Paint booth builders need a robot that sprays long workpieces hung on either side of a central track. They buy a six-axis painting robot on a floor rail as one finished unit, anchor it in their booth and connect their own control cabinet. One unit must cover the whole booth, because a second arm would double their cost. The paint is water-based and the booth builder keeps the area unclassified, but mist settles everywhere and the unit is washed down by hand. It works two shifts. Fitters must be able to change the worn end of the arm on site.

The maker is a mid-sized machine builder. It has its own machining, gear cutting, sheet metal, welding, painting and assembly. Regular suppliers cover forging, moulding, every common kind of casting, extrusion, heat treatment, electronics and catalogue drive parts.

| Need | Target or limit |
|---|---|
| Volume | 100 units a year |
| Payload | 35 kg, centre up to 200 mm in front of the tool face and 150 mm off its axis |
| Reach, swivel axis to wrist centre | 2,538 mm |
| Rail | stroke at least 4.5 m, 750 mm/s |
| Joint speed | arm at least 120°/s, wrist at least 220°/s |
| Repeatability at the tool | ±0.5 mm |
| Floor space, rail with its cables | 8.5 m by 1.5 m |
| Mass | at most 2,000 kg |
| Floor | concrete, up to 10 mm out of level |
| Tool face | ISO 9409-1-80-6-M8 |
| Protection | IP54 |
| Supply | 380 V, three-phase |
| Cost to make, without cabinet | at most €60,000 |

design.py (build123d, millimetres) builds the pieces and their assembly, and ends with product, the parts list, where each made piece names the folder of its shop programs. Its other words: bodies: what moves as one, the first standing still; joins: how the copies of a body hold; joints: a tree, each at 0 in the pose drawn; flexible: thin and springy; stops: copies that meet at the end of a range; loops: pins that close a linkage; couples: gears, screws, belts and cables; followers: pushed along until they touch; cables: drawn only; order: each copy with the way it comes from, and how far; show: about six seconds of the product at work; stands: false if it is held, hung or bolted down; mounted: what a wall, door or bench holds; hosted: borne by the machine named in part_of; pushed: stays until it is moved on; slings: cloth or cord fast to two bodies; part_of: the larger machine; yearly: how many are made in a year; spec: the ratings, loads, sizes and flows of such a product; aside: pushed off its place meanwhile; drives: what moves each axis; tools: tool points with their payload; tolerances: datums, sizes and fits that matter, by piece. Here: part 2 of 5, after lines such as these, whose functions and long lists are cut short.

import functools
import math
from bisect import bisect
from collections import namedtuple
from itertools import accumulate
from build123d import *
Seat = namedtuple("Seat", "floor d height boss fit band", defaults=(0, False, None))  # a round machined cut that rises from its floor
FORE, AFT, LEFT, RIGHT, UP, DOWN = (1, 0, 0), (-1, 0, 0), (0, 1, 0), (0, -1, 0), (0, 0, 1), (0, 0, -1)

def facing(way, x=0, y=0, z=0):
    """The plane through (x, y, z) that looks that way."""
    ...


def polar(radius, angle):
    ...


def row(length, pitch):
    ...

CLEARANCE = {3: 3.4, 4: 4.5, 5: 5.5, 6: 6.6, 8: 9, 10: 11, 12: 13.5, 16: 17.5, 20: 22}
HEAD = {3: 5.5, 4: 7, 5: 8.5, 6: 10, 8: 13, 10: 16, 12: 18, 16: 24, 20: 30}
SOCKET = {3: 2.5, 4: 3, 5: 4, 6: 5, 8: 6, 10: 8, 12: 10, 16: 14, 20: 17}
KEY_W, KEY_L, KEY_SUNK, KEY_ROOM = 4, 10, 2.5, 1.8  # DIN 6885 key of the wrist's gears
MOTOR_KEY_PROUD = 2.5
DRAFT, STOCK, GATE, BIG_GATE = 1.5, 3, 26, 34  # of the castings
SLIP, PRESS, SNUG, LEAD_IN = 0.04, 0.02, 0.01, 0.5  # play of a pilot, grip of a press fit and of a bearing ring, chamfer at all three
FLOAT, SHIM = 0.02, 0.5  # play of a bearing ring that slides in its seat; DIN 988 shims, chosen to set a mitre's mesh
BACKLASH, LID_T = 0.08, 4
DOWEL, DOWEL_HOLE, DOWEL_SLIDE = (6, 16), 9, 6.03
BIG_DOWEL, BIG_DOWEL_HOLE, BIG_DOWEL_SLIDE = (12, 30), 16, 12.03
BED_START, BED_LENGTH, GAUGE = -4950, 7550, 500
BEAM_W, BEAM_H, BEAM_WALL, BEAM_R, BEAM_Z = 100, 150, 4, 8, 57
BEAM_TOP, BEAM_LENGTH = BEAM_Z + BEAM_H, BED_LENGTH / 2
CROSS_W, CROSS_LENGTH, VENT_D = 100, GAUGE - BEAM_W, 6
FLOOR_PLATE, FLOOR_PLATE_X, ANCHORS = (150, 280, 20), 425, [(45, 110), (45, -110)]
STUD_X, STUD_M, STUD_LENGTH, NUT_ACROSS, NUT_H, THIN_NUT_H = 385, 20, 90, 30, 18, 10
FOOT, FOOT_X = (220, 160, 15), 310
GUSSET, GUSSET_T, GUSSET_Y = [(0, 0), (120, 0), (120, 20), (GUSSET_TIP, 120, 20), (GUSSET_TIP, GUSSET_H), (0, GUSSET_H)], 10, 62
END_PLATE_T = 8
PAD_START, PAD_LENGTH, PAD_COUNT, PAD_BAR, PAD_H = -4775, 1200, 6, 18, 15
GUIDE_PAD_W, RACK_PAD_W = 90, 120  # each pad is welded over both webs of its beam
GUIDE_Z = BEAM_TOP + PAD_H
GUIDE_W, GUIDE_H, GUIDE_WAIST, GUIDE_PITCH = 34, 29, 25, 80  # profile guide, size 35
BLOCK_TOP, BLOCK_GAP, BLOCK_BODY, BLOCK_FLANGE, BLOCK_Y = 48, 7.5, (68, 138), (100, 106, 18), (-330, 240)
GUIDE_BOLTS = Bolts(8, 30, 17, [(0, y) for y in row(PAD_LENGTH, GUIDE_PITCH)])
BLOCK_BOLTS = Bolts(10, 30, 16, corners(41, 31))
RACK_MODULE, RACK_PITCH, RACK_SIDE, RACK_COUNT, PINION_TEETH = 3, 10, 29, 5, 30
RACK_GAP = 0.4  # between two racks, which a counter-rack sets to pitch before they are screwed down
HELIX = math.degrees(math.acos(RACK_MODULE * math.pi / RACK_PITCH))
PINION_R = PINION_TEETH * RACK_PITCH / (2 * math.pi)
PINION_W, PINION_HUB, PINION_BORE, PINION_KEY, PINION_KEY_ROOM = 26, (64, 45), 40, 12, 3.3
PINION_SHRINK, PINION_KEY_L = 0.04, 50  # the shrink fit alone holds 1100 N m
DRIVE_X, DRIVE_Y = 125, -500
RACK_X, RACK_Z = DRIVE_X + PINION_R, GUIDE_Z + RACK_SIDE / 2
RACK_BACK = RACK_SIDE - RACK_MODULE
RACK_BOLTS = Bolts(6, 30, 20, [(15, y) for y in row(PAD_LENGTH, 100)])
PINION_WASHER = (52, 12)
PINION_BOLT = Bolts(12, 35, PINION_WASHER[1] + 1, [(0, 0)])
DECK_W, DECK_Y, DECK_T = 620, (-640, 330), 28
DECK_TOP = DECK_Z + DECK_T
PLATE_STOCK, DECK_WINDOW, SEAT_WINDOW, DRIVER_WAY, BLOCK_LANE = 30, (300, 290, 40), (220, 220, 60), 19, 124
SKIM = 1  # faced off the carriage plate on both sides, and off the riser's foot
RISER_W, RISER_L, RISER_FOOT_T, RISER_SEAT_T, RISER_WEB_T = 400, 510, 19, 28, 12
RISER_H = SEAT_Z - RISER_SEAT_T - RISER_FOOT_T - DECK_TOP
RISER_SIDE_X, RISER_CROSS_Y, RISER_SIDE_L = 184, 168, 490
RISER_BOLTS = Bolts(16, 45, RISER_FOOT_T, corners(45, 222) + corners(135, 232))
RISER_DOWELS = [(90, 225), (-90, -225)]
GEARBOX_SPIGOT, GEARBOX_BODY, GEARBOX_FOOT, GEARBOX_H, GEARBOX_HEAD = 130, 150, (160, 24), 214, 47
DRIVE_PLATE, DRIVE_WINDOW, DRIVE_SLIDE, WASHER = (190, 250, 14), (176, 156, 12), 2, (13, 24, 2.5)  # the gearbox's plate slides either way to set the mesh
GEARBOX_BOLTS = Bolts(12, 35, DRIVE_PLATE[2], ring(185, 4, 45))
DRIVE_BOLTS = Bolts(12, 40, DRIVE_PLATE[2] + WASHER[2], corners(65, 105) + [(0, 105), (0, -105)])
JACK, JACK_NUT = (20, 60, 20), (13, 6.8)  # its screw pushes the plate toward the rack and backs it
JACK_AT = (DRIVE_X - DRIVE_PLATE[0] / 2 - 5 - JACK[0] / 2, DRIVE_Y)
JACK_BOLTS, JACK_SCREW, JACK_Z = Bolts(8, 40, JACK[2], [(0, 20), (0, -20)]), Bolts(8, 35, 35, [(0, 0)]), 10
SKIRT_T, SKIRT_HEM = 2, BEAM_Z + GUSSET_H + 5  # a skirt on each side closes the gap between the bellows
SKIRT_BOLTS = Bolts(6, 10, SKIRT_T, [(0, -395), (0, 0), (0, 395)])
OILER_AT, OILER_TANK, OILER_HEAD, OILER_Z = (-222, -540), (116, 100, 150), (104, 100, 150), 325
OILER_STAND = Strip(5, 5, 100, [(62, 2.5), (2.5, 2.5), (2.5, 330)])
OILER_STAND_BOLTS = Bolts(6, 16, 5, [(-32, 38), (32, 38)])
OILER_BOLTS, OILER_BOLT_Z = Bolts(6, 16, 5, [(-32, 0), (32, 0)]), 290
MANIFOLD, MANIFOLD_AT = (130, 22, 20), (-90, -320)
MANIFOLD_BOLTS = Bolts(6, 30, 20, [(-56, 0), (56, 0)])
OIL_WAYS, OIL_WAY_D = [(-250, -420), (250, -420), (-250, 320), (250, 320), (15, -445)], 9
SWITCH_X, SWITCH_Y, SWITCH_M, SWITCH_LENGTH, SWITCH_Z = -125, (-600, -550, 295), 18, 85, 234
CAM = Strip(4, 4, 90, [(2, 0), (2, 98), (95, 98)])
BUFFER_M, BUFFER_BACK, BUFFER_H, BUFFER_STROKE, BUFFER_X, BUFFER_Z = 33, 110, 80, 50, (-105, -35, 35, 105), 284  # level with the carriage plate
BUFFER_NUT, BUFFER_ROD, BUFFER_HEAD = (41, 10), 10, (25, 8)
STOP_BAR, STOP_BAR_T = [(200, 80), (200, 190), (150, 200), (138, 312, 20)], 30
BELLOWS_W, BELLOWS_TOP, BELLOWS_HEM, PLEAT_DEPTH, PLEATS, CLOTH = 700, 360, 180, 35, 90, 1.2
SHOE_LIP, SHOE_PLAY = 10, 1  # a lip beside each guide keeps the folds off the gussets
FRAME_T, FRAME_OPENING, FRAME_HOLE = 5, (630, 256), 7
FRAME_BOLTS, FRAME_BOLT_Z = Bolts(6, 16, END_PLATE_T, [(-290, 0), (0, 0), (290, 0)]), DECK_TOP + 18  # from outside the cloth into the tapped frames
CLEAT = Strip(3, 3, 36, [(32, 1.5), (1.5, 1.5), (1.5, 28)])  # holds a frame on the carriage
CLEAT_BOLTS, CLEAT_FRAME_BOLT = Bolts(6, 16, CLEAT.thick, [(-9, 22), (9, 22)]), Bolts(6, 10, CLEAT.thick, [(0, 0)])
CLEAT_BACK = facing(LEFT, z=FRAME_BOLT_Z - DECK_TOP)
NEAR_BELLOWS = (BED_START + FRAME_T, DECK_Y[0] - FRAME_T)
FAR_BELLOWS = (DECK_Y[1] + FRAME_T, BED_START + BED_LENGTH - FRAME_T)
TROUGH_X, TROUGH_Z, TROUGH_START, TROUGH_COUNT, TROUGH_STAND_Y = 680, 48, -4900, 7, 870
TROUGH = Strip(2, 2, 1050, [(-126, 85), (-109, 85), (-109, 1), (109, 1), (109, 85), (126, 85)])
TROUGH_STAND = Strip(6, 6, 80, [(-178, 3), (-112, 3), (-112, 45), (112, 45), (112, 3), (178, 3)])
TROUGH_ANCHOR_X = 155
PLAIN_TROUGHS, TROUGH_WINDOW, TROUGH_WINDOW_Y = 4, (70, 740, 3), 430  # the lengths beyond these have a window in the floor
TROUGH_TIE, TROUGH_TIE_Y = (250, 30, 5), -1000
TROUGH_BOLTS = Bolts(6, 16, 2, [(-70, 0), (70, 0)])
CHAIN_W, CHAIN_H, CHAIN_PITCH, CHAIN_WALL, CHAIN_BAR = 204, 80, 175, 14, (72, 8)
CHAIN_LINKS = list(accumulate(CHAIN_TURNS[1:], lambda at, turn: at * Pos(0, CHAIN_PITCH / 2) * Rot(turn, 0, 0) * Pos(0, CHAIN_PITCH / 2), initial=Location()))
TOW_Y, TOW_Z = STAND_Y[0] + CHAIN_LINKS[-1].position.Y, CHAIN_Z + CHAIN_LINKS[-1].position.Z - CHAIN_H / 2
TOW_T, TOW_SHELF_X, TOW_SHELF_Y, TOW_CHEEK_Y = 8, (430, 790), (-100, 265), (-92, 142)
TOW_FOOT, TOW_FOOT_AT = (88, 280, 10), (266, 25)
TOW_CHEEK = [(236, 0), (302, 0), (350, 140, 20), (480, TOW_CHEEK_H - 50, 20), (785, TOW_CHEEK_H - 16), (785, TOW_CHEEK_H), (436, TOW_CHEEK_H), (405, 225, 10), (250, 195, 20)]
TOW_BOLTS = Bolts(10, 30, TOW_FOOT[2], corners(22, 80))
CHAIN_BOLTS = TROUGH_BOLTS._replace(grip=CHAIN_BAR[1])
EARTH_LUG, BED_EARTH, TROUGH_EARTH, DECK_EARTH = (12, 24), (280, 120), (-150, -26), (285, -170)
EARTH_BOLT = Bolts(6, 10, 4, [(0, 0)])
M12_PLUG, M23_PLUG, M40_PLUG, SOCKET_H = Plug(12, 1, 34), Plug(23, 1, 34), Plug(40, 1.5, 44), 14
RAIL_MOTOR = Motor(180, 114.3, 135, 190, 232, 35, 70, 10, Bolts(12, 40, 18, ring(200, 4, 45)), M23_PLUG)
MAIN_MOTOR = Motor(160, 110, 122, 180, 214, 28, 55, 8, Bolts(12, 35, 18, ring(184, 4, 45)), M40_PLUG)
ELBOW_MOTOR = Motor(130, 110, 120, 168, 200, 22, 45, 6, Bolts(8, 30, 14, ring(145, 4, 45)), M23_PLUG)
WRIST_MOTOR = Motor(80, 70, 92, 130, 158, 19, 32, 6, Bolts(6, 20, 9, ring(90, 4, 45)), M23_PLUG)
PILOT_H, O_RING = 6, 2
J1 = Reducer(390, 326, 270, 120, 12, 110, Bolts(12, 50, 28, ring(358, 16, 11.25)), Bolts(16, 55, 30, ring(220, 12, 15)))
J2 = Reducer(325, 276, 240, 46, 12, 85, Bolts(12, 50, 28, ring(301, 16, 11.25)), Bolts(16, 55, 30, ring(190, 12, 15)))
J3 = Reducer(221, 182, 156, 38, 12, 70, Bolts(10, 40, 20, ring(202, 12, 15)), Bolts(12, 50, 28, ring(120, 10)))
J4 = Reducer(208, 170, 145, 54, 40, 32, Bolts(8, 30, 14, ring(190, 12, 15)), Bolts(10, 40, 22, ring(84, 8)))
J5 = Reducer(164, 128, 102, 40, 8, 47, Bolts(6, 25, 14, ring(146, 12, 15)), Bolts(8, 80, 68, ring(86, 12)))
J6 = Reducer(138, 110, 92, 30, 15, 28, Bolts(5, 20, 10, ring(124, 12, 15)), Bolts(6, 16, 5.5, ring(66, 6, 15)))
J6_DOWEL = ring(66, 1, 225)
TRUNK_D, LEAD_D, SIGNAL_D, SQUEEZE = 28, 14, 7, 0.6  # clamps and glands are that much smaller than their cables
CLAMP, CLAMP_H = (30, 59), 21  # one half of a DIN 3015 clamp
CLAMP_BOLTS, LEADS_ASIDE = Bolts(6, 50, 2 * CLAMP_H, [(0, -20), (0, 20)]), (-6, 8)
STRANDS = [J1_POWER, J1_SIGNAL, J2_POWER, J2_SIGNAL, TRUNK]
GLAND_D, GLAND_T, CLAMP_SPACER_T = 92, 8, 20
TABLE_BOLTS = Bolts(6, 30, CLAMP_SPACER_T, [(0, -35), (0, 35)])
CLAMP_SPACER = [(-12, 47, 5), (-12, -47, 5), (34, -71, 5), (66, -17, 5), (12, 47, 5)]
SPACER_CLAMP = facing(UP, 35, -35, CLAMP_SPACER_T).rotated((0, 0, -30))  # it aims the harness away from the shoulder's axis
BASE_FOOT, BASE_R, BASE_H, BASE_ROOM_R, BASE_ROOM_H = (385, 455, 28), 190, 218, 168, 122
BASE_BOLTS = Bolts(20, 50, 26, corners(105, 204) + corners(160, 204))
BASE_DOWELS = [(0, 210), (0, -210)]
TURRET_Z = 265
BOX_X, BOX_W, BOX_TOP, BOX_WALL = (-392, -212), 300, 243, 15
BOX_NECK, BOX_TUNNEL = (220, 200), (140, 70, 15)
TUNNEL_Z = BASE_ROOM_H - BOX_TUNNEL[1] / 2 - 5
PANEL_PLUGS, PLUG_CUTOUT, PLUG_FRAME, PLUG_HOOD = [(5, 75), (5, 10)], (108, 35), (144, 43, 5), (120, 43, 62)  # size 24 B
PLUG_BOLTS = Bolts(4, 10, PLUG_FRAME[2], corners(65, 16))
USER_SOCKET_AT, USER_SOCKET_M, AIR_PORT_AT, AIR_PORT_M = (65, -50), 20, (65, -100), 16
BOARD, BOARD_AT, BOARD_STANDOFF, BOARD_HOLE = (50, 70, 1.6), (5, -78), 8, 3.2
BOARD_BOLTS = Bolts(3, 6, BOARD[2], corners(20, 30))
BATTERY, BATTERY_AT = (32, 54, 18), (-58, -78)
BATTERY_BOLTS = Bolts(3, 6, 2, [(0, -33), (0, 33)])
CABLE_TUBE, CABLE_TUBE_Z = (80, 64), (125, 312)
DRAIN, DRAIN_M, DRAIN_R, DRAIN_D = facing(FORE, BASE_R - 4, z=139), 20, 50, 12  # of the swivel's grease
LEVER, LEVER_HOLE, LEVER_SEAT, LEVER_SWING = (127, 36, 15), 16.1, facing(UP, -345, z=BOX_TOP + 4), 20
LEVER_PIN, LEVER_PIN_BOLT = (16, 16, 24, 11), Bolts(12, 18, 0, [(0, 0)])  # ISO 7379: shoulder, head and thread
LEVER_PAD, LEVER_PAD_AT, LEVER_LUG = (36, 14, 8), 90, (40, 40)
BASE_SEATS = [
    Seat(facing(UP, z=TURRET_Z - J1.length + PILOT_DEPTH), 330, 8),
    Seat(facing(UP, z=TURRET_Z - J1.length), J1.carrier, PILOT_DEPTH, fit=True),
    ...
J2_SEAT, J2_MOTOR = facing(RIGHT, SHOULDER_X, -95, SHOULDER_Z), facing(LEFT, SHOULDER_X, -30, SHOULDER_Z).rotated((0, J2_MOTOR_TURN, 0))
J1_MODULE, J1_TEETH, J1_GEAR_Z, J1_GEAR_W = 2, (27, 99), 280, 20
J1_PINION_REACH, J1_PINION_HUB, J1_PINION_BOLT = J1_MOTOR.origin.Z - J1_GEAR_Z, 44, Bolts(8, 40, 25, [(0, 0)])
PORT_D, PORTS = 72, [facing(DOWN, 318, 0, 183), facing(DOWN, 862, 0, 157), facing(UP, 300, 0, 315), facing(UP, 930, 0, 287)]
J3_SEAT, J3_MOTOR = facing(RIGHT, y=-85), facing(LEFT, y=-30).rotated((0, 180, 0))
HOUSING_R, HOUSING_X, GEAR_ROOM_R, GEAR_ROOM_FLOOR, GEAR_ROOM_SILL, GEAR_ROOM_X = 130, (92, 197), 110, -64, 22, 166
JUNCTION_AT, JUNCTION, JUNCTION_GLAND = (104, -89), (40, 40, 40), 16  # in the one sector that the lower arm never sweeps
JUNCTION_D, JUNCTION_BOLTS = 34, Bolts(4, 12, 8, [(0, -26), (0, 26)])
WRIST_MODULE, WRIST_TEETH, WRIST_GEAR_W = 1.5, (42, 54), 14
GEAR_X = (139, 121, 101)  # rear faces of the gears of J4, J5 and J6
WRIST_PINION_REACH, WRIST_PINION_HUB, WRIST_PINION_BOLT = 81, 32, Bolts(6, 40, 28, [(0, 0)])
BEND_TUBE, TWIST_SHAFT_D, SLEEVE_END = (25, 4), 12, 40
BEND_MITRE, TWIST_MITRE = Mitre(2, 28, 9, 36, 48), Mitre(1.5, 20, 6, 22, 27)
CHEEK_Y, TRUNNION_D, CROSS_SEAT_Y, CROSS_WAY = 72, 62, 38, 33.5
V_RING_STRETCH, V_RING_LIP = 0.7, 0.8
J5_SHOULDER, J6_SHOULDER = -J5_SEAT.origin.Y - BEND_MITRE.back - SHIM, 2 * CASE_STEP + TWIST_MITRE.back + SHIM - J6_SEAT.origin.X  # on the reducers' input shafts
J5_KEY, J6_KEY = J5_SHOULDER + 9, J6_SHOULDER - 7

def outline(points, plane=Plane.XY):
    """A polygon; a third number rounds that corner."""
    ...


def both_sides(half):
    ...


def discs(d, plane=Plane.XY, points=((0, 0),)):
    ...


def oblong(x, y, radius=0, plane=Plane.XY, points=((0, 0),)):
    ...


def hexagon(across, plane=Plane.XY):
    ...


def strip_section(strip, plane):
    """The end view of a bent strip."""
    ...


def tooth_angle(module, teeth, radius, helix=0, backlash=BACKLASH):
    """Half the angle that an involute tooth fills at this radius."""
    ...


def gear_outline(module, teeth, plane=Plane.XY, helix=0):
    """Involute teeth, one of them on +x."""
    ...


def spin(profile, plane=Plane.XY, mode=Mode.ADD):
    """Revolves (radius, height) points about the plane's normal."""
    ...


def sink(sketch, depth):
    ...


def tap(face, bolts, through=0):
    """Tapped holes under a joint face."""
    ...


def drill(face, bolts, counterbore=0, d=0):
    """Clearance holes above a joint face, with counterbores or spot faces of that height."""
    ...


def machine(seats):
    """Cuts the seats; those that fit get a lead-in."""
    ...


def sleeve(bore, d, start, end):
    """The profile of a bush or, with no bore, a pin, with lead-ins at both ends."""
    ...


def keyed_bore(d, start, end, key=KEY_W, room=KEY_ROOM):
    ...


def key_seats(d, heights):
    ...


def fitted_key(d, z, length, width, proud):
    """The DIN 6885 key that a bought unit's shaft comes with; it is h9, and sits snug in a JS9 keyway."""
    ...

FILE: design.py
# ---- Bed
def box_section(wide, high, length, plane):
    with BuildPart() as tube:
        with BuildSketch(plane):
            RectangleRounded(wide, high, BEAM_R)
            RectangleRounded(wide - 2 * BEAM_WALL, high - 2 * BEAM_WALL, BEAM_R - BEAM_WALL, mode=Mode.SUBTRACT)
        extrude(amount=length / 2, both=True)
    return tube.part


def plate(sketch, thick, *holes):
    """A flat piece; each further sketch goes through it."""
    with BuildPart() as flat:
        extrude(sketch, thick)
        for hole in holes:
            extrude(hole, thick, mode=Mode.SUBTRACT)
    return flat.part


def clear(bolts):
    return discs(CLEARANCE[bolts.m], points=bolts.points)


def shifted(points, *centres):
    return [(x + u, y + v) for u, v in centres for x, y in points]


def beside(points, angle, side):
    """Points given along a ray at this angle, and to its left (1) or right (-1)."""
    return [shifted([polar(along, angle)], polar(across, angle + side * 90))[0] for along, across in points]


def make_beam():
    return box_section(BEAM_W, BEAM_H, BEAM_LENGTH, Plane.XZ)


def make_cross_member():
    with BuildPart() as member:
        add(box_section(CROSS_W, CROSS_W, CROSS_LENGTH, Plane.YZ))
        sink(discs(VENT_D, facing(DOWN, z=-CROSS_W / 2)), BEAM_WALL)  # vent for welding
    return member.part


def make_foot():
    return plate(oblong(*FOOT[:2], 6), FOOT[2], discs(CLEARANCE[STUD_M] + 2, points=[(STUD_X - FOOT_X, 0)]))


def make_gusset():
    return plate(outline(GUSSET), GUSSET_T)


def make_floor_plate():
    return plate(oblong(*FLOOR_PLATE[:2], 10), FLOOR_PLATE[2], discs(18, points=ANCHORS), discs(STUD_M, points=[(STUD_X - FLOOR_PLATE_X, 0)]))


def make_end_plate():
    edge = both_sides([(GAUGE / 2 + 62, BEAM_Z - 12, 6), (BELLOWS_W / 2, BELLOWS_HEM), (BELLOWS_W / 2, BELLOWS_TOP, 4)])
    return plate(outline(edge), END_PLATE_T, discs(FRAME_HOLE, points=shifted(FRAME_BOLTS.points, (0, FRAME_BOLT_Z))), discs(EARTH_BOLT.m, points=[BED_EARTH]))


def make_stop_bar():
    return plate(outline(both_sides(STOP_BAR)), STOP_BAR_T, discs(BUFFER_M, points=[(x, BUFFER_Z) for x in BUFFER_X]))


def make_switch_flag():
    with BuildPart() as cam:
        extrude(strip_section(CAM, Plane.XZ), CAM.width / 2, both=True)
    return cam.part


def make_guide_pad():
    with BuildPart() as pad:
        Box(GUIDE_PAD_W, PAD_LENGTH, PAD_H, align=(Align.CENTER, Align.MIN, Align.MAX))
        tap(Plane.XY, GUIDE_BOLTS, PAD_H)
    return pad.part


def make_rack_pad():
    """Carries the master guide and the rack; the rib between them is the shoulder of both."""
    edge, rack = GUIDE_PAD_W / 2, RACK_X - GAUGE / 2
    rib = [(-GUIDE_W / 2, 0), (-GUIDE_W / 2, PAD_BAR - PAD_H), (rack + RACK_BACK, PAD_BAR - PAD_H), (rack + RACK_BACK, 0)]
    with BuildPart() as pad:
        extrude(outline([(edge, -PAD_H), (edge, 0), *rib, (edge - RACK_PAD_W, 0), (edge - RACK_PAD_W, -PAD_H)], Plane.XZ), -PAD_LENGTH)
        tap(Plane.XY, GUIDE_BOLTS, PAD_H)
        tap(facing(UP, rack), RACK_BOLTS, PAD_H)
    return pad.part


def make_rack():
    """The pitch line lies on y, and the teeth look toward -x."""
    flank, slant = math.tan(math.radians(20)) / math.cos(math.radians(HELIX)), math.tan(math.radians(HELIX))
    half = RACK_PITCH / 4 + BACKLASH / 2
    gap = [(x, side * (half - x * flank)) for x, side in [(-4, -1), (1.25 * RACK_MODULE, -1), (1.25 * RACK_MODULE, 1), (-4, 1)]]
    with BuildPart() as rack:
        with Locations((-RACK_MODULE, RACK_GAP / 2, 0)):
            Box(RACK_SIDE, PAD_LENGTH - RACK_GAP, RACK_SIDE, align=(Align.MIN, Align.MIN, Align.CENTER))
        with BuildSketch(Plane.XY.offset(-RACK_SIDE / 2)):
            with Locations(*[(0, y - RACK_PITCH - slant * RACK_SIDE / 2) for y in row(PAD_LENGTH + 2 * RACK_PITCH, RACK_PITCH)]):
                Polygon(*gap, align=None)
        extrude(amount=RACK_SIDE * math.hypot(1, slant), dir=Vector(0, slant, 1).normalized(), mode=Mode.SUBTRACT)
        drill(Plane.XY.offset(-RACK_SIDE / 2), RACK_BOLTS, RACK_SIDE)
    return rack.part


def guide_section(play):
    w, n, h = GUIDE_W / 2 + play, GUIDE_WAIST / 2 + play, GUIDE_H
    return outline(both_sides([(w, 0), (w, h * 0.45), (n, h * 0.58), (n, h * 0.68), (w, h * 0.8), (w, h - 1.5), (w - 1.5, h + play)]), Plane.XZ)


def make_guide_rail():
    with BuildPart() as guide:
        extrude(guide_section(0), -PAD_LENGTH * PAD_COUNT)
        drill(Plane.XY, GUIDE_BOLTS._replace(points=[(0, y) for y in row(PAD_LENGTH * PAD_COUNT, GUIDE_PITCH)]), GUIDE_H, 14)
    return guide.part


def make_guide_block():
    with BuildPart() as block:
        extrude(oblong(*BLOCK_BODY, 3, Plane.XY.offset(BLOCK_GAP)), BLOCK_TOP - BLOCK_GAP - 2)
        extrude(oblong(*BLOCK_FLANGE[:2], 0, Plane.XY.offset(BLOCK_TOP)), -BLOCK_FLANGE[2])
        extrude(guide_section(0.05), BLOCK_BODY[1], both=True, mode=Mode.SUBTRACT)
        tap(Plane.XY.offset(BLOCK_TOP), BLOCK_BOLTS, BLOCK_FLANGE[2])
    return block.part


def make_buffer():
    """Hydraulic, with its rod out; the nut locks it on the stop bar."""
    r, rod, (nut, thick), (head, high) = BUFFER_M / 2, BUFFER_ROD / 2, BUFFER_NUT, BUFFER_HEAD
    neck = BUFFER_H - high
    nose = neck - BUFFER_STROKE
    with BuildPart() as buffer:
        spin([(0, -BUFFER_BACK), (r, -BUFFER_BACK), (r, 0), (nut / 2, 0), (nut / 2, thick), (r, thick), (r, nose), (rod, nose), (rod, neck), (head / 2, neck), (head / 2, BUFFER_H), (0, BUFFER_H)])
    return buffer.part


def anchor(m, across, grip, high):
    """A floor anchor with its washer and nut, as far as it stands above the floor."""
    with BuildPart() as stud:
        spin(sleeve(0, m, 0, high))
        extrude(discs(2 * m - 2, Plane.XY.offset(grip)), 3)
        extrude(hexagon(across, Plane.XY.offset(grip + 3)), 0.9 * m)
    return stud.part


def make_floor_anchor():
    return anchor(16, 24, FLOOR_PLATE[2], 70)


def make_trough_anchor():
    return anchor(10, 16, TROUGH_STAND.thick, 34)


def make_levelling_stud():
    with BuildPart() as stud:
        spin(sleeve(0, STUD_M, -STUD_LENGTH, 0))
    return stud.part


def make_levelling_nut():
    return plate(hexagon(NUT_ACROSS), NUT_H, discs(STUD_M))


def make_thin_nut():
    """One locks the stud in its floor plate, the other carries the foot."""
    return plate(hexagon(NUT_ACROSS), THIN_NUT_H, discs(STUD_M))


# ---- Bellows, trough and chain
def bellows(length):
    """Pleated coated fabric; at every third fold a stiffener rides on the guides."""
    with BuildPart() as cover:
        folds = []
        for k in range(2 * PLEATS + 1):
            x, z = BELLOWS_W / 2 - PLEAT_DEPTH * (k % 2), BELLOWS_TOP - PLEAT_DEPTH * (k % 2)
            folds.append(outline(both_sides([(x, z), (x, BELLOWS_HEM), (x - CLOTH, BELLOWS_HEM), (x - CLOTH, z - CLOTH)]), Plane.XZ.offset(-length * k / 2 / PLEATS)))
        loft(folds, ruled=True, clean=False)
        x, z, shoe = BELLOWS_W / 2 - CLOTH / 2, BELLOWS_TOP - CLOTH / 2, GUIDE_Z + GUIDE_H + 0.3
        band = [(x, z), (x, BELLOWS_HEM + 1), (x - PLEAT_DEPTH, BELLOWS_HEM + 1), (x - PLEAT_DEPTH, z - PLEAT_DEPTH)]
        lip = (GAUGE + GUIDE_W) / 2 + SHOE_PLAY
        legs = [(lip + SHOE_LIP, shoe - SHOE_LIP), (lip, shoe - SHOE_LIP), (lip, shoe), (GAUGE / 2 - 15, shoe), (GAUGE / 2 - 30, z - PLEAT_DEPTH)]
        stiffeners = [outline(both_sides(band + legs), Plane.XZ.offset(0.5 - length * k / PLEATS)) for k in range(3, PLEATS, 3)]
        cuffs = [outline(both_sides(band), Plane.XZ.offset(-y)) for y in (0, length - 1)]
        extrude(Sketch([face for sketch in stiffeners + cuffs for face in sketch.faces()]), -1, clean=False)
    return cover.part


def make_near_bellows():
    return bellows(NEAR_BELLOWS[1] - NEAR_BELLOWS[0])


def make_far_bellows():
    return bellows(FAR_BELLOWS[1] - FAR_BELLOWS[0])


def make_bellows_frame():
    x, z = FRAME_OPENING[0] / 2, FRAME_OPENING[1]
    edge = both_sides([(BELLOWS_W / 2, BELLOWS_TOP), (BELLOWS_W / 2, BELLOWS_HEM), (x, BELLOWS_HEM), (x, z, 6)])
    return plate(outline(edge), FRAME_T, discs(FRAME_BOLTS.m, points=shifted(FRAME_BOLTS.points, (0, FRAME_BOLT_Z))))


def make_bellows_cleat():
    with BuildPart() as cleat:
        extrude(strip_section(CLEAT, Plane.YZ), CLEAT.width / 2, both=True)
        drill(Plane.XY, CLEAT_BOLTS)
        extrude(discs(FRAME_HOLE, CLEAT_BACK), CLEAT.thick, mode=Mode.SUBTRACT)
    return cleat.part


def make_trough():
    with BuildPart() as trough:
        extrude(strip_section(TROUGH, Plane.XZ), -TROUGH.width)
        extrude(discs(7.5, facing(UP, y=TROUGH_STAND_Y), TROUGH_BOLTS.points), TROUGH.thick, mode=Mode.SUBTRACT)
    return trough.part


def make_slotted_trough():
    with BuildPart() as trough:
        add(make_trough())
        extrude(oblong(*TROUGH_WINDOW, facing(UP, y=TROUGH_WINDOW_Y)), TROUGH.thick, mode=Mode.SUBTRACT)
    return trough.part


def make_trough_tie():
    return plate(oblong(*TROUGH_TIE[:2], 3), TROUGH_TIE[2])


def make_trough_stand():
    with BuildPart() as stand:
        extrude(strip_section(TROUGH_STAND, Plane.XZ), TROUGH_STAND.width / 2, both=True)
        tap(Plane.XY.offset(TROUGH_Z), TROUGH_BOLTS, TROUGH_STAND.thick)
        tap(facing(UP, *TROUGH_EARTH, TROUGH_STAND.thick), EARTH_BOLT, TROUGH_STAND.thick)
        with GridLocations(2 * TROUGH_ANCHOR_X, 0, 2, 1):
            Hole(6)
    return stand.part


def make_cable_chain():
    """Lies about the middle of its fixed end link."""
    with BuildPart() as link:
        for side in (1, -1):
            with BuildSketch(Plane.YZ.offset(side * (CHAIN_W / 2 - 1))):
                Rectangle(CHAIN_PITCH, CHAIN_H - 1)
            extrude(amount=-side * (CHAIN_WALL - 2))
            extrude(discs(CHAIN_H - 2, Plane.YZ.offset(side * CHAIN_W / 2), [(CHAIN_PITCH / 2, 0)]), -side * CHAIN_WALL)
            with Locations((0, 0, side * (CHAIN_H - CHAIN_BAR[1]) / 2)):
                Box(CHAIN_W - 4, *CHAIN_BAR)
    links = [at * link.part for at in CHAIN_LINKS]
    with BuildPart() as chain:
        add(links)
        for end, way in ((CHAIN_LINKS[0], UP), (CHAIN_LINKS[-1], DOWN)):
            drill(Plane(end * facing(way).offset(-CHAIN_H / 2).location), CHAIN_BOLTS, CHAIN_H, 14)
    return chain.part


def make_tow_foot():
    return plate(oblong(*TOW_FOOT[:2], 6), TOW_FOOT[2], clear(TOW_BOLTS))


def make_tow_cheek():
    return plate(outline(TOW_CHEEK), TOW_T)


def make_tow_shelf():
    edge = [(TOW_SHELF_X[i], TOW_SHELF_Y[j], 6) for i, j in ((0, 0), (1, 0), (1, 1), (0, 1))]
    return plate(outline(edge), TOW_T, discs(CHAIN_BOLTS.m, points=shifted(CHAIN_BOLTS.points, (TROUGH_X, TOW_Y))))


# ---- Carriage
BLOCKS_AT = [(x, y) for x in (GAUGE / 2, -GAUGE / 2) for y in BLOCK_Y]
OILER_STAND_AT = (OILER_AT[0], OILER_AT[1] + OILER_HEAD[1] / 2 + 6)
DECK_SIDES = [facing(way, way[0] * DECK_W / 2, sum(DECK_Y) / 2, DECK_T / 2) for way in (FORE, AFT)]
CLEAT_SEATS = [facing(UP, x, y, DECK_T).rotated((0, 0, turn)) for y, turn in zip(DECK_Y, (0, 180)) for x, _ in FRAME_BOLTS.points]
DECK_TAPS = [*[(facing(UP, *at, DECK_T), bolts) for at, bolts in [(OILER_STAND_AT, OILER_STAND_BOLTS), (MANIFOLD_AT, MANIFOLD_BOLTS), (DECK_EARTH, EARTH_BOLT)]],
             *[(seat, CLEAT_BOLTS) for seat in CLEAT_SEATS]]
DECK_THREADS = [((0, 0), RISER_BOLTS), (TOW_FOOT_AT, TOW_BOLTS), ((DRIVE_X, DRIVE_Y), DRIVE_BOLTS), (JACK_AT, JACK_BOLTS)]
DRIVE_Z, DRIVE_SEATS = DECK_TOP + DRIVE_PLATE[2], [Seat(facing(UP, z=-1), GEARBOX_SPIGOT, DRIVE_PLATE[2] + 1, fit=True)]


def deck_blank():
    return oblong(DECK_W, DECK_Y[1] - DECK_Y[0], 6, points=[(0, sum(DECK_Y) / 2)]) - oblong(*DECK_WINDOW) - oblong(*DRIVE_WINDOW, points=[(DRIVE_X, DRIVE_Y)])


def seat_blank():
    return oblong(RISER_W, RISER_L, 8) - oblong(*SEAT_WINDOW)


def make_carriage_plate():
    with BuildPart() as deck:
        extrude(Pos(0, 0, DECK_T) * deck_blank(), -DECK_T - SKIM)
        sink(oblong(2 * BLOCK_LANE, DECK_Y[1] - DECK_Y[0], points=[(side * DECK_W / 2, sum(DECK_Y) / 2) for side in (1, -1)]), SKIM)
        for at in BLOCKS_AT:
            drill(facing(UP, *at), BLOCK_BOLTS, DECK_T)
        for at, bolts in DECK_THREADS:
            tap(facing(UP, *at, DECK_T), bolts, PLATE_STOCK)
        for face, bolts in DECK_TAPS:
            tap(face, bolts)
        for side in DECK_SIDES:
            tap(side, SKIRT_BOLTS)
        sink(discs(BIG_DOWEL[0], facing(UP, z=DECK_T), RISER_DOWELS), BIG_DOWEL_HOLE)
        with Locations(*[(SWITCH_X, y) for y in SWITCH_Y]):
            Hole(SWITCH_M / 2)  # M18 x 1
        with Locations(*OIL_WAYS):
            Hole(OIL_WAY_D / 2)
    return deck.part


def make_side_skirt():
    high = DECK_TOP - SKIRT_HEM
    return plate(oblong(high, DECK_Y[1] - DECK_Y[0] - 2, 3, points=[((DECK_T - high) / 2, 0)]), SKIRT_T, discs(FRAME_HOLE, points=SKIRT_BOLTS.points))


def drive_plate_blank():
    with BuildSketch() as blank:
        RectangleRounded(*DRIVE_PLATE[:2], 10)
        Circle(GEARBOX_SPIGOT / 2 - STOCK, mode=Mode.SUBTRACT)
        with Locations(*DRIVE_BOLTS.points):
            SlotCenterToCenter(2 * DRIVE_SLIDE, CLEARANCE[DRIVE_BOLTS.m], mode=Mode.SUBTRACT)
    return blank.sketch


def make_drive_plate():
    with BuildPart() as slide:
        extrude(drive_plate_blank(), DRIVE_PLATE[2])
        machine(DRIVE_SEATS)
        drill(Plane.XY, GEARBOX_BOLTS)
    return slide.part


JACK_BACK = facing(AFT, -JACK[0] / 2, z=JACK_Z)


def make_jack_block():
    with BuildPart() as block:
        extrude(oblong(*JACK[:2]), JACK[2])
        drill(Plane.XY, JACK_BOLTS)
        tap(JACK_BACK, JACK_SCREW, JACK[0])
    return block.part


def make_jack_nut():
    return plate(hexagon(JACK_NUT[0]), JACK_NUT[1], discs(JACK_SCREW.m))


def make_washer():
    return plate(discs(WASHER[1]), WASHER[2], discs(WASHER[0]))


def foot_blank():
    return oblong(RISER_W, RISER_L, 8) - oblong(*DECK_WINDOW) - clear(RISER_BOLTS)


def make_riser_foot():
    return plate(foot_blank(), RISER_FOOT_T, discs(BIG_DOWEL_SLIDE, points=RISER_DOWELS))


def make_riser_side():
    return plate(oblong(RISER_SIDE_L, RISER_H), RISER_WEB_T)


def make_riser_cross():
    return plate(oblong(2 * RISER_SIDE_X - RISER_WEB_T, RISER_H), RISER_WEB_T, discs(20, points=[(-90, 20 - RISER_H / 2)]))


def make_riser_rib():
    return plate(oblong((RISER_SIDE_L - RISER_WEB_T) / 2 - RISER_CROSS_Y, RISER_H), RISER_WEB_T)


def make_riser_seat():
    """The holes above the riser's screws let a straight driver through."""
    with BuildPart() as seat:
        add(plate(seat_blank(), RISER_SEAT_T, discs(BASE_BOLTS.m, points=BASE_BOLTS.points), discs(DRIVER_WAY, points=RISER_BOLTS.points)))
        sink(discs(BIG_DOWEL[0], facing(UP, z=RISER_SEAT_T), BASE_DOWELS), BIG_DOWEL_HOLE)
    return seat.part


def make_rail_pinion():
    twist = math.degrees(PINION_W * math.tan(math.radians(HELIX)) / PINION_R)
    teeth = gear_outline(RACK_MODULE, PINION_TEETH, Plane.XY.offset(-PINION_W / 2).rotated((0, 0, -twist / 2)), HELIX)
    with BuildPart() as pinion:
        add(Solid.extrude_linear_with_rotation(teeth.face(), (0, 0, -PINION_W / 2), (0, 0, PINION_W), twist))
        extrude(discs(PINION_HUB[0]), PINION_HUB[1])
        keyed_bore(PINION_BORE, -PINION_W / 2, PINION_HUB[1], PINION_KEY, PINION_KEY_ROOM)
    return pinion.part


def make_pinion_end_disc():
    return plate(discs(PINION_WASHER[0]), PINION_WASHER[1], clear(PINION_BOLT))


def make_rail_gearbox():
    with BuildPart() as case:
        extrude(discs(GEARBOX_SPIGOT - SLIP), -12)
        chamfer(case.edges().sort_by(Axis.Z)[0], 1)
        extrude(oblong(GEARBOX_FOOT[0], GEARBOX_FOOT[0], 12), GEARBOX_FOOT[1])
        extrude(discs(GEARBOX_BODY), GEARBOX_H)
        extrude(oblong(RAIL_MOTOR.frame, RAIL_MOTOR.frame, 10, Plane.XY.offset(GEARBOX_H)), -GEARBOX_HEAD)
        for z in (57, 112):  # seams of the ring gear
            spin(sleeve(GEARBOX_BODY - 3, GEARBOX_BODY + 4, z, z + 2), mode=Mode.SUBTRACT)
        room = [(25, -12), (25, 20), (55, 20), (55, 120), (30, 120), (30, 135), (40, 135), (40, 150), (34, 150), (34, GEARBOX_H - 7)]
        spin([(0, -12), *room, (RAIL_MOTOR.pilot / 2, GEARBOX_H - 7), (RAIL_MOTOR.pilot / 2, GEARBOX_H), (0, GEARBOX_H)], mode=Mode.SUBTRACT)
        tap(facing(DOWN), GEARBOX_BOLTS, GEARBOX_FOOT[1])
        tap(facing(UP, z=GEARBOX_H), RAIL_MOTOR.bolts)
    return case.part


GEARBOX_SHOULDER = RACK_Z + PINION_HUB[1] - DRIVE_Z
GEARBOX_TIP = facing(DOWN, z=RACK_Z - PINION_W / 2 + 1 - DRIVE_Z)


def make_rail_gearbox_output():
    r, tip = (PINION_BORE + PINION_SHRINK) / 2, GEARBOX_TIP.origin.Z
    with BuildPart() as shaft:
        spin([(0, tip), (r - 1, tip), (r, tip + 1), (r, GEARBOX_SHOULDER), (24.95, GEARBOX_SHOULDER), (24.95, 20.05), (54.95, 20.05), (54.95, 119.95), (0, 119.95)])
        fitted_key(PINION_BORE, (tip + GEARBOX_SHOULDER) / 2, PINION_KEY_L, PINION_KEY, 3)
        tap(GEARBOX_TIP, PINION_BOLT)
    return shaft.part


def make_rail_gearbox_input():
    top = GEARBOX_H - 12
    with BuildPart() as hub:
        spin([(0, 120.5), (29.95, 120.5), (29.95, 135.05), (39.95, 135.05), (39.95, 149.95), (29, 149.95), (29, top), (0, top)])
        keyed_bore(RAIL_MOTOR.shaft, GEARBOX_H - RAIL_MOTOR.reach - 1, top, RAIL_MOTOR.key, 3)
    return hub.part


def make_oiler_stand():
    with BuildPart() as stand:
        extrude(strip_section(OILER_STAND, Plane.YZ), OILER_STAND.width / 2, both=True)
        drill(Plane.XY, OILER_STAND_BOLTS)
        drill(facing(LEFT, z=OILER_BOLT_Z), OILER_BOLTS)
    return stand.part


OILER_BACK = facing(LEFT, y=OILER_STAND_AT[1] - OILER_AT[1], z=DECK_TOP + OILER_BOLT_Z - OILER_Z)


def make_oiler_pump():
    lid = Plane.XY.offset(OILER_TANK[2])
    with BuildPart() as pump:
        extrude(oblong(OILER_HEAD[0], OILER_HEAD[2] + 14, 10, facing(LEFT, y=OILER_BACK.origin.Y, z=OILER_TANK[2] + OILER_HEAD[2] / 2 + 9)), -OILER_HEAD[1] + 28)
        extrude(oblong(OILER_TANK[0] + 12, OILER_TANK[1] + 8, 10, lid), 14)
        extrude(discs(30, lid, [(-28, -35)]), 42)  # filler cap
        extrude(discs(24, facing(RIGHT, 26, -10, OILER_TANK[2] + 55), [(0, 0), (0, 36)]), 18)  # gauge and button
        extrude(discs(26, lid), -OILER_TANK[2] + 15)  # suction pump
        tap(OILER_BACK, OILER_BOLTS)
    return pump.part


def make_oiler_tank():
    with BuildPart() as tank:
        extrude(oblong(*OILER_TANK[:2], 10), OILER_TANK[2])
        offset(amount=-3, openings=tank.faces().sort_by(Axis.Z)[-1])
    return tank.part


def make_oil_manifold():
    with BuildPart() as manifold:
        extrude(oblong(*MANIFOLD[:2]), MANIFOLD[2])
        with GridLocations(16, 0, 6, 1):
            Cylinder(5, MANIFOLD[2] + 18, align=(Align.CENTER, Align.CENTER, Align.MIN))
        drill(Plane.XY, MANIFOLD_BOLTS)
    return manifold.part


def make_limit_switch():
    with BuildPart() as switch:
        spin(sleeve(0, SWITCH_M, 0, SWITCH_LENGTH))
        extrude(hexagon(24, Plane.XY.offset(DECK_TOP - SWITCH_Z)), 4)
    return switch.part


# ---- Servo motors: the flange lies on z = 0, the shaft points to -z, the sockets to +x
def motor_barrel(motor, z, inset=0):
    half = motor.frame / 2 - inset
    flat = 2 * motor.bolts.points[0][0] - math.sqrt(2) * (HEAD[motor.bolts.m] / 2 + 1 + inset) - half
    return outline(both_sides([(flat, half, 3), (half, flat, 3), (half, -flat, 3), (flat, -half, 3)]), Plane.XY.offset(z))


def power_socket(motor):
    return facing(FORE, motor.frame / 2, z=(motor.stator + motor.brake) / 2)


def signal_socket(motor):
    return facing(FORE, motor.frame * 0.3 + 6, z=(motor.brake + motor.encoder) / 2)


def rotor_core(motor):
    """Radius, start and end of the magnets."""
    return round(motor.frame * 0.31), motor.bolts.grip + 2, motor.stator - 8


def motor_stator(motor):
    r, start, end = rotor_core(motor)
    with BuildPart() as stator:
        extrude(oblong(motor.frame, motor.frame, motor.frame / 10), motor.bolts.grip)
        extrude(motor_barrel(motor, 0, 2), motor.stator)
        extrude(motor_barrel(motor, motor.stator), -12)
        spin(sleeve(0, motor.pilot - SLIP, -PILOT_H, 1))
        spin([(motor.pilot / 2 - 1.55, -4.4), (motor.pilot / 2, -4.4), (motor.pilot / 2, -1.6), (motor.pilot / 2 - 1.55, -1.6)], mode=Mode.SUBTRACT)
        sink(discs(2 * r + 1.6, Plane.XY.offset(end + 0.1)), end - start + 0.2)
        Hole(motor.shaft / 2 + 3.05)
        drill(Plane.XY, motor.bolts)
    return stator.part


def motor_rotor(motor, end_screw=None):
    r, start, end = rotor_core(motor)
    tip, journal, disc = motor.shaft / 2 - PRESS / 2, motor.shaft / 2 + 3, motor.stator + 6
    with BuildPart() as rotor:
        spin([(0, -motor.reach), (tip - 1, -motor.reach), (tip, 1 - motor.reach), (tip, -PILOT_H), (journal, -PILOT_H), (journal, start), (r, start), (r, end), (journal, end),
              (journal, disc), (r - 4, disc), (r - 4, disc + 4), (5, disc + 4), (5, motor.brake + 8), (18, motor.brake + 8), (18, motor.brake + 10), (0, motor.brake + 10)])
        fitted_key(motor.shaft, -(motor.reach + PILOT_H + 2) / 2, motor.reach - PILOT_H - 8, motor.key, MOTOR_KEY_PROUD)
        if end_screw:
            tap(facing(DOWN, z=-motor.reach), end_screw)
    return rotor.part


def motor_brake(motor):
    with BuildPart() as brake:
        extrude(motor_barrel(motor, motor.stator, 3), motor.brake - motor.stator)
        chamfer(brake.edges().group_by(Axis.Z)[-1], 2)
        extrude(oblong(motor.plug.m + 5, motor.plug.m + 5, 3, power_socket(motor)), -10)
        extrude(discs(motor.plug.m, power_socket(motor)), SOCKET_H)
        extrude(discs(2 * rotor_core(motor)[0], Plane.XY.offset(motor.stator)), 10.3, mode=Mode.SUBTRACT)
        Hole(6)
    return brake.part


def motor_encoder(motor):
    r = motor.frame * 0.3 + 2
    with BuildPart() as cap:
        spin([(20, motor.brake), (r, motor.brake), (r, motor.encoder, 4), (0, motor.encoder), (0, motor.brake + 11), (20, motor.brake + 11)])
        extrude(discs(16, signal_socket(motor)), -7)
        extrude(discs(M12_PLUG.m, signal_socket(motor)), SOCKET_H)
    return cap.part


def round_plug(size):
    with BuildPart() as plug:
        r = size.m / 2
        spin([(r, 0), (r + 3, 0), (r + 3, SOCKET_H + 2), (r + 1.5, SOCKET_H + 3), (r + 1.5, size.length - 8), (r - 1, size.length), (0, size.length), (0, SOCKET_H + 1), (r, SOCKET_H + 1)])
    return plug.part

def make_rail_motor_stator():
    return motor_stator(RAIL_MOTOR)


def make_rail_motor_rotor():
    return motor_rotor(RAIL_MOTOR)


def make_rail_motor_brake():
    return motor_brake(RAIL_MOTOR)


def make_rail_motor_encoder():
    return motor_encoder(RAIL_MOTOR)


def make_main_motor_stator():
    return motor_stator(MAIN_MOTOR)


def make_main_motor_rotor():
    return motor_rotor(MAIN_MOTOR, J1_PINION_BOLT)


def make_main_motor_brake():
    return motor_brake(MAIN_MOTOR)


def make_main_motor_encoder():
    return motor_encoder(MAIN_MOTOR)


def make_elbow_motor_stator():
    return motor_stator(ELBOW_MOTOR)


def make_elbow_motor_rotor():
    return motor_rotor(ELBOW_MOTOR)


def make_elbow_motor_brake():
    return motor_brake(ELBOW_MOTOR)


def make_elbow_motor_encoder():
    return motor_encoder(ELBOW_MOTOR)


def make_wrist_motor_stator():
    return motor_stator(WRIST_MOTOR)


def make_wrist_motor_rotor():
    return motor_rotor(WRIST_MOTOR, WRIST_PINION_BOLT)


def make_wrist_motor_brake():
    return motor_brake(WRIST_MOTOR)


def make_wrist_motor_encoder():
    return motor_encoder(WRIST_MOTOR)


def make_power_plug():
    return round_plug(M23_PLUG)


def make_main_power_plug():
    return round_plug(M40_PLUG)


def make_signal_plug():
    return round_plug(M12_PLUG)


def o_ring(pilot):
    with BuildPart() as seal:
        Torus((pilot - 3 + O_RING) / 2, O_RING / 2)
    return seal.part


# ---- Reducers: the flange lies on z = 0, the output looks to +z
def main_bearings(unit, play):
    """The line between case and output, with the two rows of the main bearing."""
    r = unit.carrier / 2 + play
    return [p for z in (6 - unit.spigot, unit.length - 14) for p in ((r, z - 4), (r + 4, z), (r, z + 4))]


def reducer_case(unit):
    r, barrel, top = unit.carrier / 2 + 0.05, (unit.barrel - SLIP) / 2, unit.length - 8
    with BuildPart() as case:
        spin([(r, top), *main_bearings(unit, 0.05)[::-1], (r, -unit.spigot), (barrel - 1, -unit.spigot), (barrel, 1 - unit.spigot), (barrel, 0),
              (unit.flange / 2, 0), (unit.flange / 2, unit.case.grip), (barrel, unit.case.grip), (barrel, top - 1), (barrel - 1, top)])
        drill(Plane.XY, unit.case)
    return case.part


def input_bearing(unit, play):
    r = unit.bore / 2 + play
    return [(r, 0), (r + 3, 3), (r, 6)]


def reducer_output(unit, hollow=False):
    r, bore, back = (unit.carrier - SLIP) / 2, unit.bore / 2 + 0.05, 1 - unit.spigot
    middle = [(bore, unit.length)] if hollow else [(0, unit.length), (0, unit.length - 8), (bore, unit.length - 8)]
    with BuildPart() as carrier:
        spin([(bore, back), (r, back), *main_bearings(unit, -SLIP / 2), (r, unit.length - LEAD_IN), (r - LEAD_IN, unit.length), *middle, *input_bearing(unit, 0.05)[::-1]])
        tap(facing(UP, z=unit.length), unit.out)
    return carrier.part


def motor_coupling(unit, motor, distance):
    """The input gear of a reducer, keyed to a motor that stands so far behind the flange."""
    with BuildPart() as gear:
        r, back = unit.bore / 2, PILOT_H + 2 - distance
        spin([(0, back), (r, back), *input_bearing(unit, 0), (r, unit.length - 10), (0, unit.length - 10)])
        keyed_bore(motor.shaft, back, motor.reach + 1 - distance, motor.key, 3)
    return gear.part


def make_j1_reducer_case():
    return reducer_case(J1)


def make_j1_reducer_output():
    return reducer_output(J1, hollow=True)


def make_j2_reducer_case():
    return reducer_case(J2)


def make_j2_reducer_output():
    return reducer_output(J2)


def make_j3_reducer_case():
    return reducer_case(J3)


def make_j3_reducer_output():
    return reducer_output(J3)


def make_j4_reducer_case():
    return reducer_case(J4)


def make_j4_reducer_output():
    return reducer_output(J4, hollow=True)


def make_j5_reducer_case():
    """Its end plate carries the wave generator's outer bearing."""
    with BuildPart() as case:
        add(reducer_case(J5))
        spin(sleeve(15.1, J5.barrel - 4, -J5.spigot - 2, 0.5 - J5.spigot))
    return case.part


def make_j5_reducer_output():
    return reducer_output(J5, hollow=True)


def make_j6_reducer_case():
    return reducer_case(J6)


def make_j6_reducer_output():
    """An anvil backs the input shaft through the centre bore, which the tool flange then closes."""
    with BuildPart() as carrier:
        add(reducer_output(J6, hollow=True))
        sink(discs(DOWEL[0], facing(UP, z=J6.length), J6_DOWEL), DOWEL_HOLE)
    return carrier.part


def make_j1_reducer_input():
    face = TURRET_Z - J1_GEAR_Z
    with BuildPart() as gear:
        extrude(gear_outline(J1_MODULE, J1_TEETH[1], Plane.XY.offset(face)), -J1_GEAR_W)
        spin([(0, face), (J1.bore / 2, face), *input_bearing(J1, 0), (J1.bore / 2, 30), (0, 30)])
        Hole(CABLE_TUBE[0] / 2 + 3)
    return gear.part


def make_j2_reducer_input():
    return motor_coupling(J2, MAIN_MOTOR, J2_MOTOR.origin.Y - J2_SEAT.origin.Y)


def make_j3_reducer_input():
    return motor_coupling(J3, ELBOW_MOTOR, J3_MOTOR.origin.Y - J3_SEAT.origin.Y)


def make_j4_reducer_input():
    r, end = J4.bore / 2, GEAR_X[0] - HOUSING_X[1]
    with BuildPart() as shaft:
        spin([(15, end), (SLEEVE_END / 2 + PRESS / 2, end), (SLEEVE_END / 2 + PRESS / 2, end + WRIST_GEAR_W), (r, end + WRIST_GEAR_W), *input_bearing(J4, 0), (r, J4.length - 4), (15, J4.length - 4)])
        fitted_key(SLEEVE_END, end + WRIST_GEAR_W / 2, KEY_L, KEY_W, KEY_W - KEY_SUNK)
    return shaft.part


def make_j5_reducer_input():
    r, tip, shoulder = J5.bore / 2, (BEND_TUBE[0] + PRESS) / 2, J5_SHOULDER
    with BuildPart() as shaft:
        spin([(0, -J5.spigot - 2), (7.5, -J5.spigot - 2), (7.5, -6), (r, -6), *input_bearing(J5, 0), (r, shoulder), (tip, shoulder), (tip, shoulder + 18), (0, shoulder + 18)])
        key_seats(BEND_TUBE[0], [J5_KEY])
    return shaft.part


def make_j6_reducer_input():
    r, tip, shoulder = J6.bore / 2, (TWIST_SHAFT_D + PRESS) / 2, J6_SHOULDER
    with BuildPart() as shaft:
        spin([(0, shoulder - 14), (tip, shoulder - 14), (tip, shoulder), (r, shoulder), *input_bearing(J6, 0), (r, J6.length - 10), (0, J6.length - 10)])
        key_seats(TWIST_SHAFT_D, [J6_KEY])
    return shaft.part


# ---- Other standard parts
def bearing_ring(size, outer):
    r, big = size.bore / 2, size.outside / 2
    track = r + 0.32 * (big - r) + 0.04 * outer
    race = [(track, 0), (track, size.width / 2 - 0.8), (track + 0.8, size.width / 2), (track, size.width / 2 + 0.8), (track, size.width)]
    with BuildPart() as bearing:
        spin([*race, (big if outer else r, size.width), (big if outer else r, 0)])
    return bearing.part


def shaft_seal(size):
    r, big = size.bore / 2, size.outside / 2
    with BuildPart() as seal:
        spin([(big, 0), (big, size.width), (r + 1, size.width), (r, 2.5), (r, 1.5), (r + 2, 1), (r + 2.5, size.width - 2), (big - 1.5, size.width - 2), (big - 1.5, 0)])
    return seal.part


def mitre_gear(size, bore):
    """The apex lies at the origin, the hub toward +z, one tooth on +x."""
    m, cone = size.module, size.module * size.teeth / math.sqrt(2)
    toe = 1 - size.face / cone

    def heel(height, across=0):
        return Vector((cone + height) / math.sqrt(2), across, (cone - height) / math.sqrt(2))

    flank = [polar(cone + m * h, 180 / size.teeth / math.sqrt(2) - tooth_angle(m, size.teeth * math.sqrt(2), cone + m * h)) for h in (-1.25, -0.4, 0.3, 1.2)]
    gap = [heel(x - cone, y) for x, y in flank] + [heel(x - cone, -y) for x, y in flank[::-1]]
    cutter = Solid.make_loft([Wire.make_polygon([p * f for p in gap]) for f in (toe - 0.05, 1.05)], ruled=True)
    rim = [heel(-1.5 * m) * toe, heel(m) * toe, heel(m), heel(-1.8 * m)]
    with BuildPart() as gear:
        hub = [(size.hub / 2, rim[-1].Z), (size.hub / 2, size.back - 1), (bore / 2 + 1.8, size.back - 1), (bore / 2 + 1.8, size.back)]
        spin([(0, rim[0].Z), *[(p.X, p.Z) for p in rim], *hub, (0, size.back)])
        with PolarLocations(0, size.teeth, 180 / size.teeth):
            add(cutter, mode=Mode.SUBTRACT)
        keyed_bore(bore, rim[0].Z, size.back)
    return gear.part


def make_bend_bevel_gear():
    return mitre_gear(BEND_MITRE, BEND_TUBE[0])


def make_twist_bevel_gear():
    return mitre_gear(TWIST_MITRE, TWIST_SHAFT_D)


def make_bend_shim():
    return plate(discs(35), SHIM, discs(BEND_TUBE[0] + 0.1))


def make_twist_shim():
    return plate(discs(18), SHIM, discs(TWIST_SHAFT_D + 0.1))


def make_key():
    with BuildPart() as key:
        with BuildSketch(facing(FORE, -KEY_SUNK)):
            SlotOverall(KEY_L, KEY_W)
        extrude(amount=KEY_W)
    return key.part


def circlip(size):
    r = size.groove / 2
    with BuildSketch() as flat:
        with Locations((0, 0.2 * size.wide)):
            Circle(r + 0.8 * size.wide)
        Rectangle(3 * size.lug, r + size.lug - 1, align=(Align.CENTER, Align.MAX))
        Circle(r, mode=Mode.SUBTRACT)
        Rectangle(size.lug, r + size.lug, align=(Align.CENTER, Align.MAX), mode=Mode.SUBTRACT)
    return plate(flat.sketch, size.thick, discs(size.lug / 2, points=[(side * size.lug, -r - size.lug / 4) for side in (1, -1)]))


def bore_circlip(size):
    r = size.groove / 2
    with BuildSketch() as flat:
        Circle(r)
        with Locations((0, -0.2 * size.wide)):
            Circle(r - 0.8 * size.wide, mode=Mode.SUBTRACT)
        with Locations((0, size.lug / 2 + 0.8 - r)):
            Rectangle(2.6 * size.lug, size.lug - 1.4)
        Rectangle(size.lug, r, align=(Align.CENTER, Align.MAX), mode=Mode.SUBTRACT)
    return plate(flat.sketch, size.thick, discs(2.5, points=[(side * 0.9 * size.lug, size.lug / 2 + 1 - r) for side in (1, -1)]))


def make_wrist_seal():
    """The trunnion stretches it, and the gear case, at z = 0, bends its lip back."""
    r, lip = TRUNNION_D / 2 - V_RING_STRETCH, V_RING_LIP
    with BuildPart() as seal:
        spin([(r, -7), (r + 4, -7), (r + 5, -3.5), (r + 2.5, -3), (r + 5.5, lip - 2), (r + 5.5, lip), (r + 4, lip), (r, -2)])
    return seal.part


def dowel(d, length):
    with BuildPart() as pin:
        spin(sleeve(0, d, 0, length))
    return pin.part


@functools.cache
def cap_screw(m, length):
    with BuildPart() as screw:
        spin([(0, -length), (m / 2, -length), (m / 2, 0), (HEAD[m] / 2, 0), (HEAD[m] / 2, m), (0, m)])
        sink(hexagon(SOCKET[m], Plane.XY.offset(m)), 0.55 * m)
    return screw.part


def screw_plug(m, length, collar, high):
    with BuildPart() as plug:
        spin([(0, -length), (m / 2, -length), (m / 2, 0), (collar / 2, 0), (collar / 2, high), (0, high)])
        sink(hexagon(m / 2, Plane.XY.offset(high)), m / 2)
    return plug.part


def make_grease_plug():
    return screw_plug(10, 8, 14, 3)


def make_drain_plug():
    return screw_plug(DRAIN_M, 14, 25, 4)


def make_shoulder_screw():
    (d, long, head, high), (m, length, *_) = LEVER_PIN, LEVER_PIN_BOLT
    with BuildPart() as screw:
        spin([(0, -length), (m / 2, -length), (m / 2, 0), (d / 2, 0), (d / 2, long), (head / 2, long), (head / 2, long + high), (0, long + high)])
        sink(hexagon(d / 2, Plane.XY.offset(long + high)), 6)
    return screw.part


def make_port_cap():
    r = PORT_D / 2 + 0.1
    with BuildPart() as cap:
        spin([(0, 0), (r - 5, 0), (r - 5, -12), (r - 1, -12), (r, -10), (r, 0), (r + 2, 0), (r + 2, 2), (0, 2)])
    return cap.part


def make_grommet():
    r = CABLE_TUBE[1] / 2 + 0.1
    with BuildPart() as grommet:
        spin([(r - 3, -12), (r, -12), (r, 0), (r + 6, 0), (r + 6, 3, 1), (r - 3, 3, 2)])
    return grommet.part


def clamp_half(*cables):
    """Two halves are drawn shut on the cables (diameter, place), which run along x."""
    with BuildPart() as half:
        extrude(oblong(*CLAMP, 5), CLAMP_H)
        for d, aside in cables:
            extrude(discs(d - SQUEEZE, Plane.YZ, [(aside, CLAMP_H)]), CLAMP[0], both=True, mode=Mode.SUBTRACT)
        drill(Plane.XY, CLAMP_BOLTS)
    return half.part


def make_harness_clamp():
    return clamp_half((TRUNK_D, 0))


def make_lead_clamp():
    return clamp_half(*zip((LEAD_D, SIGNAL_D), LEADS_ASIDE))


def make_clamp_spacer():
    return plate(outline(CLAMP_SPACER), CLAMP_SPACER_T, clear(TABLE_BOLTS), discs(CLAMP_BOLTS.m, SPACER_CLAMP.offset(-CLAMP_SPACER_T), CLAMP_BOLTS.points))


def make_turret_gland():
    """Shuts the swivel's mouth and grips the harness, which is drawn in before its plugs are fitted."""
    return plate(discs(GLAND_D + SQUEEZE), GLAND_T, *[discs(strand.d - SQUEEZE, points=[strand.gland]) for strand in STRANDS])


def make_base_gland():
    """Shuts the connector box, and keeps the swivel's twist off the sockets."""
    wide, high, radius = BOX_TUNNEL
    return plate(oblong(wide + 2, high + 2, radius + 1, points=[(0, TUNNEL_Z)]), GLAND_T, *[discs(strand.d - SQUEEZE, points=[strand.transit]) for strand in STRANDS])


def make_harness_junction():
    with BuildPart() as junction:
        extrude(oblong(16, 62, 3), JUNCTION_BOLTS.grip)
        extrude(oblong(*JUNCTION[:2], 5), JUNCTION[2])
        spin(sleeve(0, JUNCTION_D, -JUNCTION_GLAND, 1))
        drill(Plane.XY, JUNCTION_BOLTS)
    return junction.part


def make_base_socket():
    with BuildPart() as socket:
        extrude(oblong(*PLUG_FRAME[:2], 3), PLUG_FRAME[2])
        extrude(oblong(*PLUG_HOOD[:2], 4), 24)
        extrude(oblong(PLUG_CUTOUT[0] - 2, PLUG_CUTOUT[1] - 2, 3, Plane.XY.offset(-14)), 50)
        drill(Plane.XY, PLUG_BOLTS)
    return socket.part


def make_base_plug():
    with BuildPart() as hood:
        extrude(oblong(*PLUG_HOOD[:2], 4), PLUG_HOOD[2] - 18)
        fillet(hood.edges().group_by(Axis.Z)[-1], 3)
        extrude(hexagon(36), PLUG_HOOD[2])
        extrude(oblong(PLUG_CUTOUT[0] - 2, PLUG_CUTOUT[1] - 2, 3), 13, mode=Mode.SUBTRACT)
    return hood.part


def panel_fitting(m, across, high, bore):
    with BuildPart() as fitting:
        extrude(discs(m), -10)
        extrude(hexagon(across), 5)
        extrude(discs(m - 1), high)
        Hole(bore / 2)
    return fitting.part


def make_user_socket():
    return panel_fitting(USER_SOCKET_M, 24, 18, 4)


def make_air_port():
    return panel_fitting(AIR_PORT_M, 20, 14, 9)


def make_earth_lug():
    with BuildPart() as lug:
        extrude(discs(EARTH_LUG[0]), EARTH_BOLT.grip)
        extrude(oblong(10, 6, points=[(8, 0)]), 1.5)
        extrude(oblong(6, 7, 2, facing(FORE, EARTH_LUG[1], z=3)), -13)
        drill(Plane.XY, EARTH_BOLT)
    return lug.part


def make_standoff():
    with BuildPart() as standoff:
        extrude(hexagon(5.5), BOARD_STANDOFF)
        extrude(discs(BOARD_BOLTS.m), -5)
        tap(Plane.XY.offset(BOARD_STANDOFF), BOARD_BOLTS._replace(points=[(0, 0)]), 6)
    return standoff.part


def make_backup_cells():
    with BuildPart() as pack:
        extrude(oblong(*BATTERY[:2], 4), BATTERY[2])
        extrude(oblong(14, BATTERY[1] + 22, 3), BATTERY_BOLTS.grip)
        drill(Plane.XY, BATTERY_BOLTS)
    return pack.part


# ---- Base
def base_body():
    middle, long = (BOX_X[0] + BOX_X[1]) / 2 - STOCK, BOX_X[1] - BOX_X[0] + 2 * STOCK
    parting, deck = Plane.XY.offset(BASE_FOOT[2] - 1), BASE_SEATS[0].floor.origin.Z + STOCK
    with BuildPart() as base:
        extrude(oblong(long, BOX_W, 12, parting, [(middle, 0)]), BOX_TOP - parting.origin.Z, taper=1)
        fillet(base.edges().group_by(Axis.Z)[-1], 5)
        extrude(oblong(110, BOX_NECK[0], 12, parting, [(BOX_X[1] + 30, 0)]), BOX_NECK[1] - parting.origin.Z, taper=DRAFT)
        extrude(oblong(*BASE_FOOT[:2], 14, facing(DOWN, z=BASE_FOOT[2])), BASE_FOOT[2] + STOCK, taper=DRAFT)
        spin([(0, BASE_FOOT[2]), (BASE_R + 1, BASE_FOOT[2]), (BASE_R - 3, BASE_H, 5), (0, BASE_H)])
        spin([(0, deck), (BASE_ROOM_R, deck, 3), (BASE_ROOM_R + 2, BASE_H), (0, BASE_H)], mode=Mode.SUBTRACT)
        extrude(discs(50, LEVER_SEAT.offset(-8)), 8 + STOCK, taper=DRAFT)
        for side in (1, -1):
            place = (LEVER_PAD_AT, side * (LEVER[1] / 2 + LEVER_PAD[2] - STOCK + LEVER_LUG[1] / 2))
            extrude(oblong(*LEVER_LUG, 4, LEVER_SEAT.offset(-8).rotated((0, 0, side * LEVER_SWING)), [place]), 8 + LEVER[2], taper=DRAFT)
    return base.part
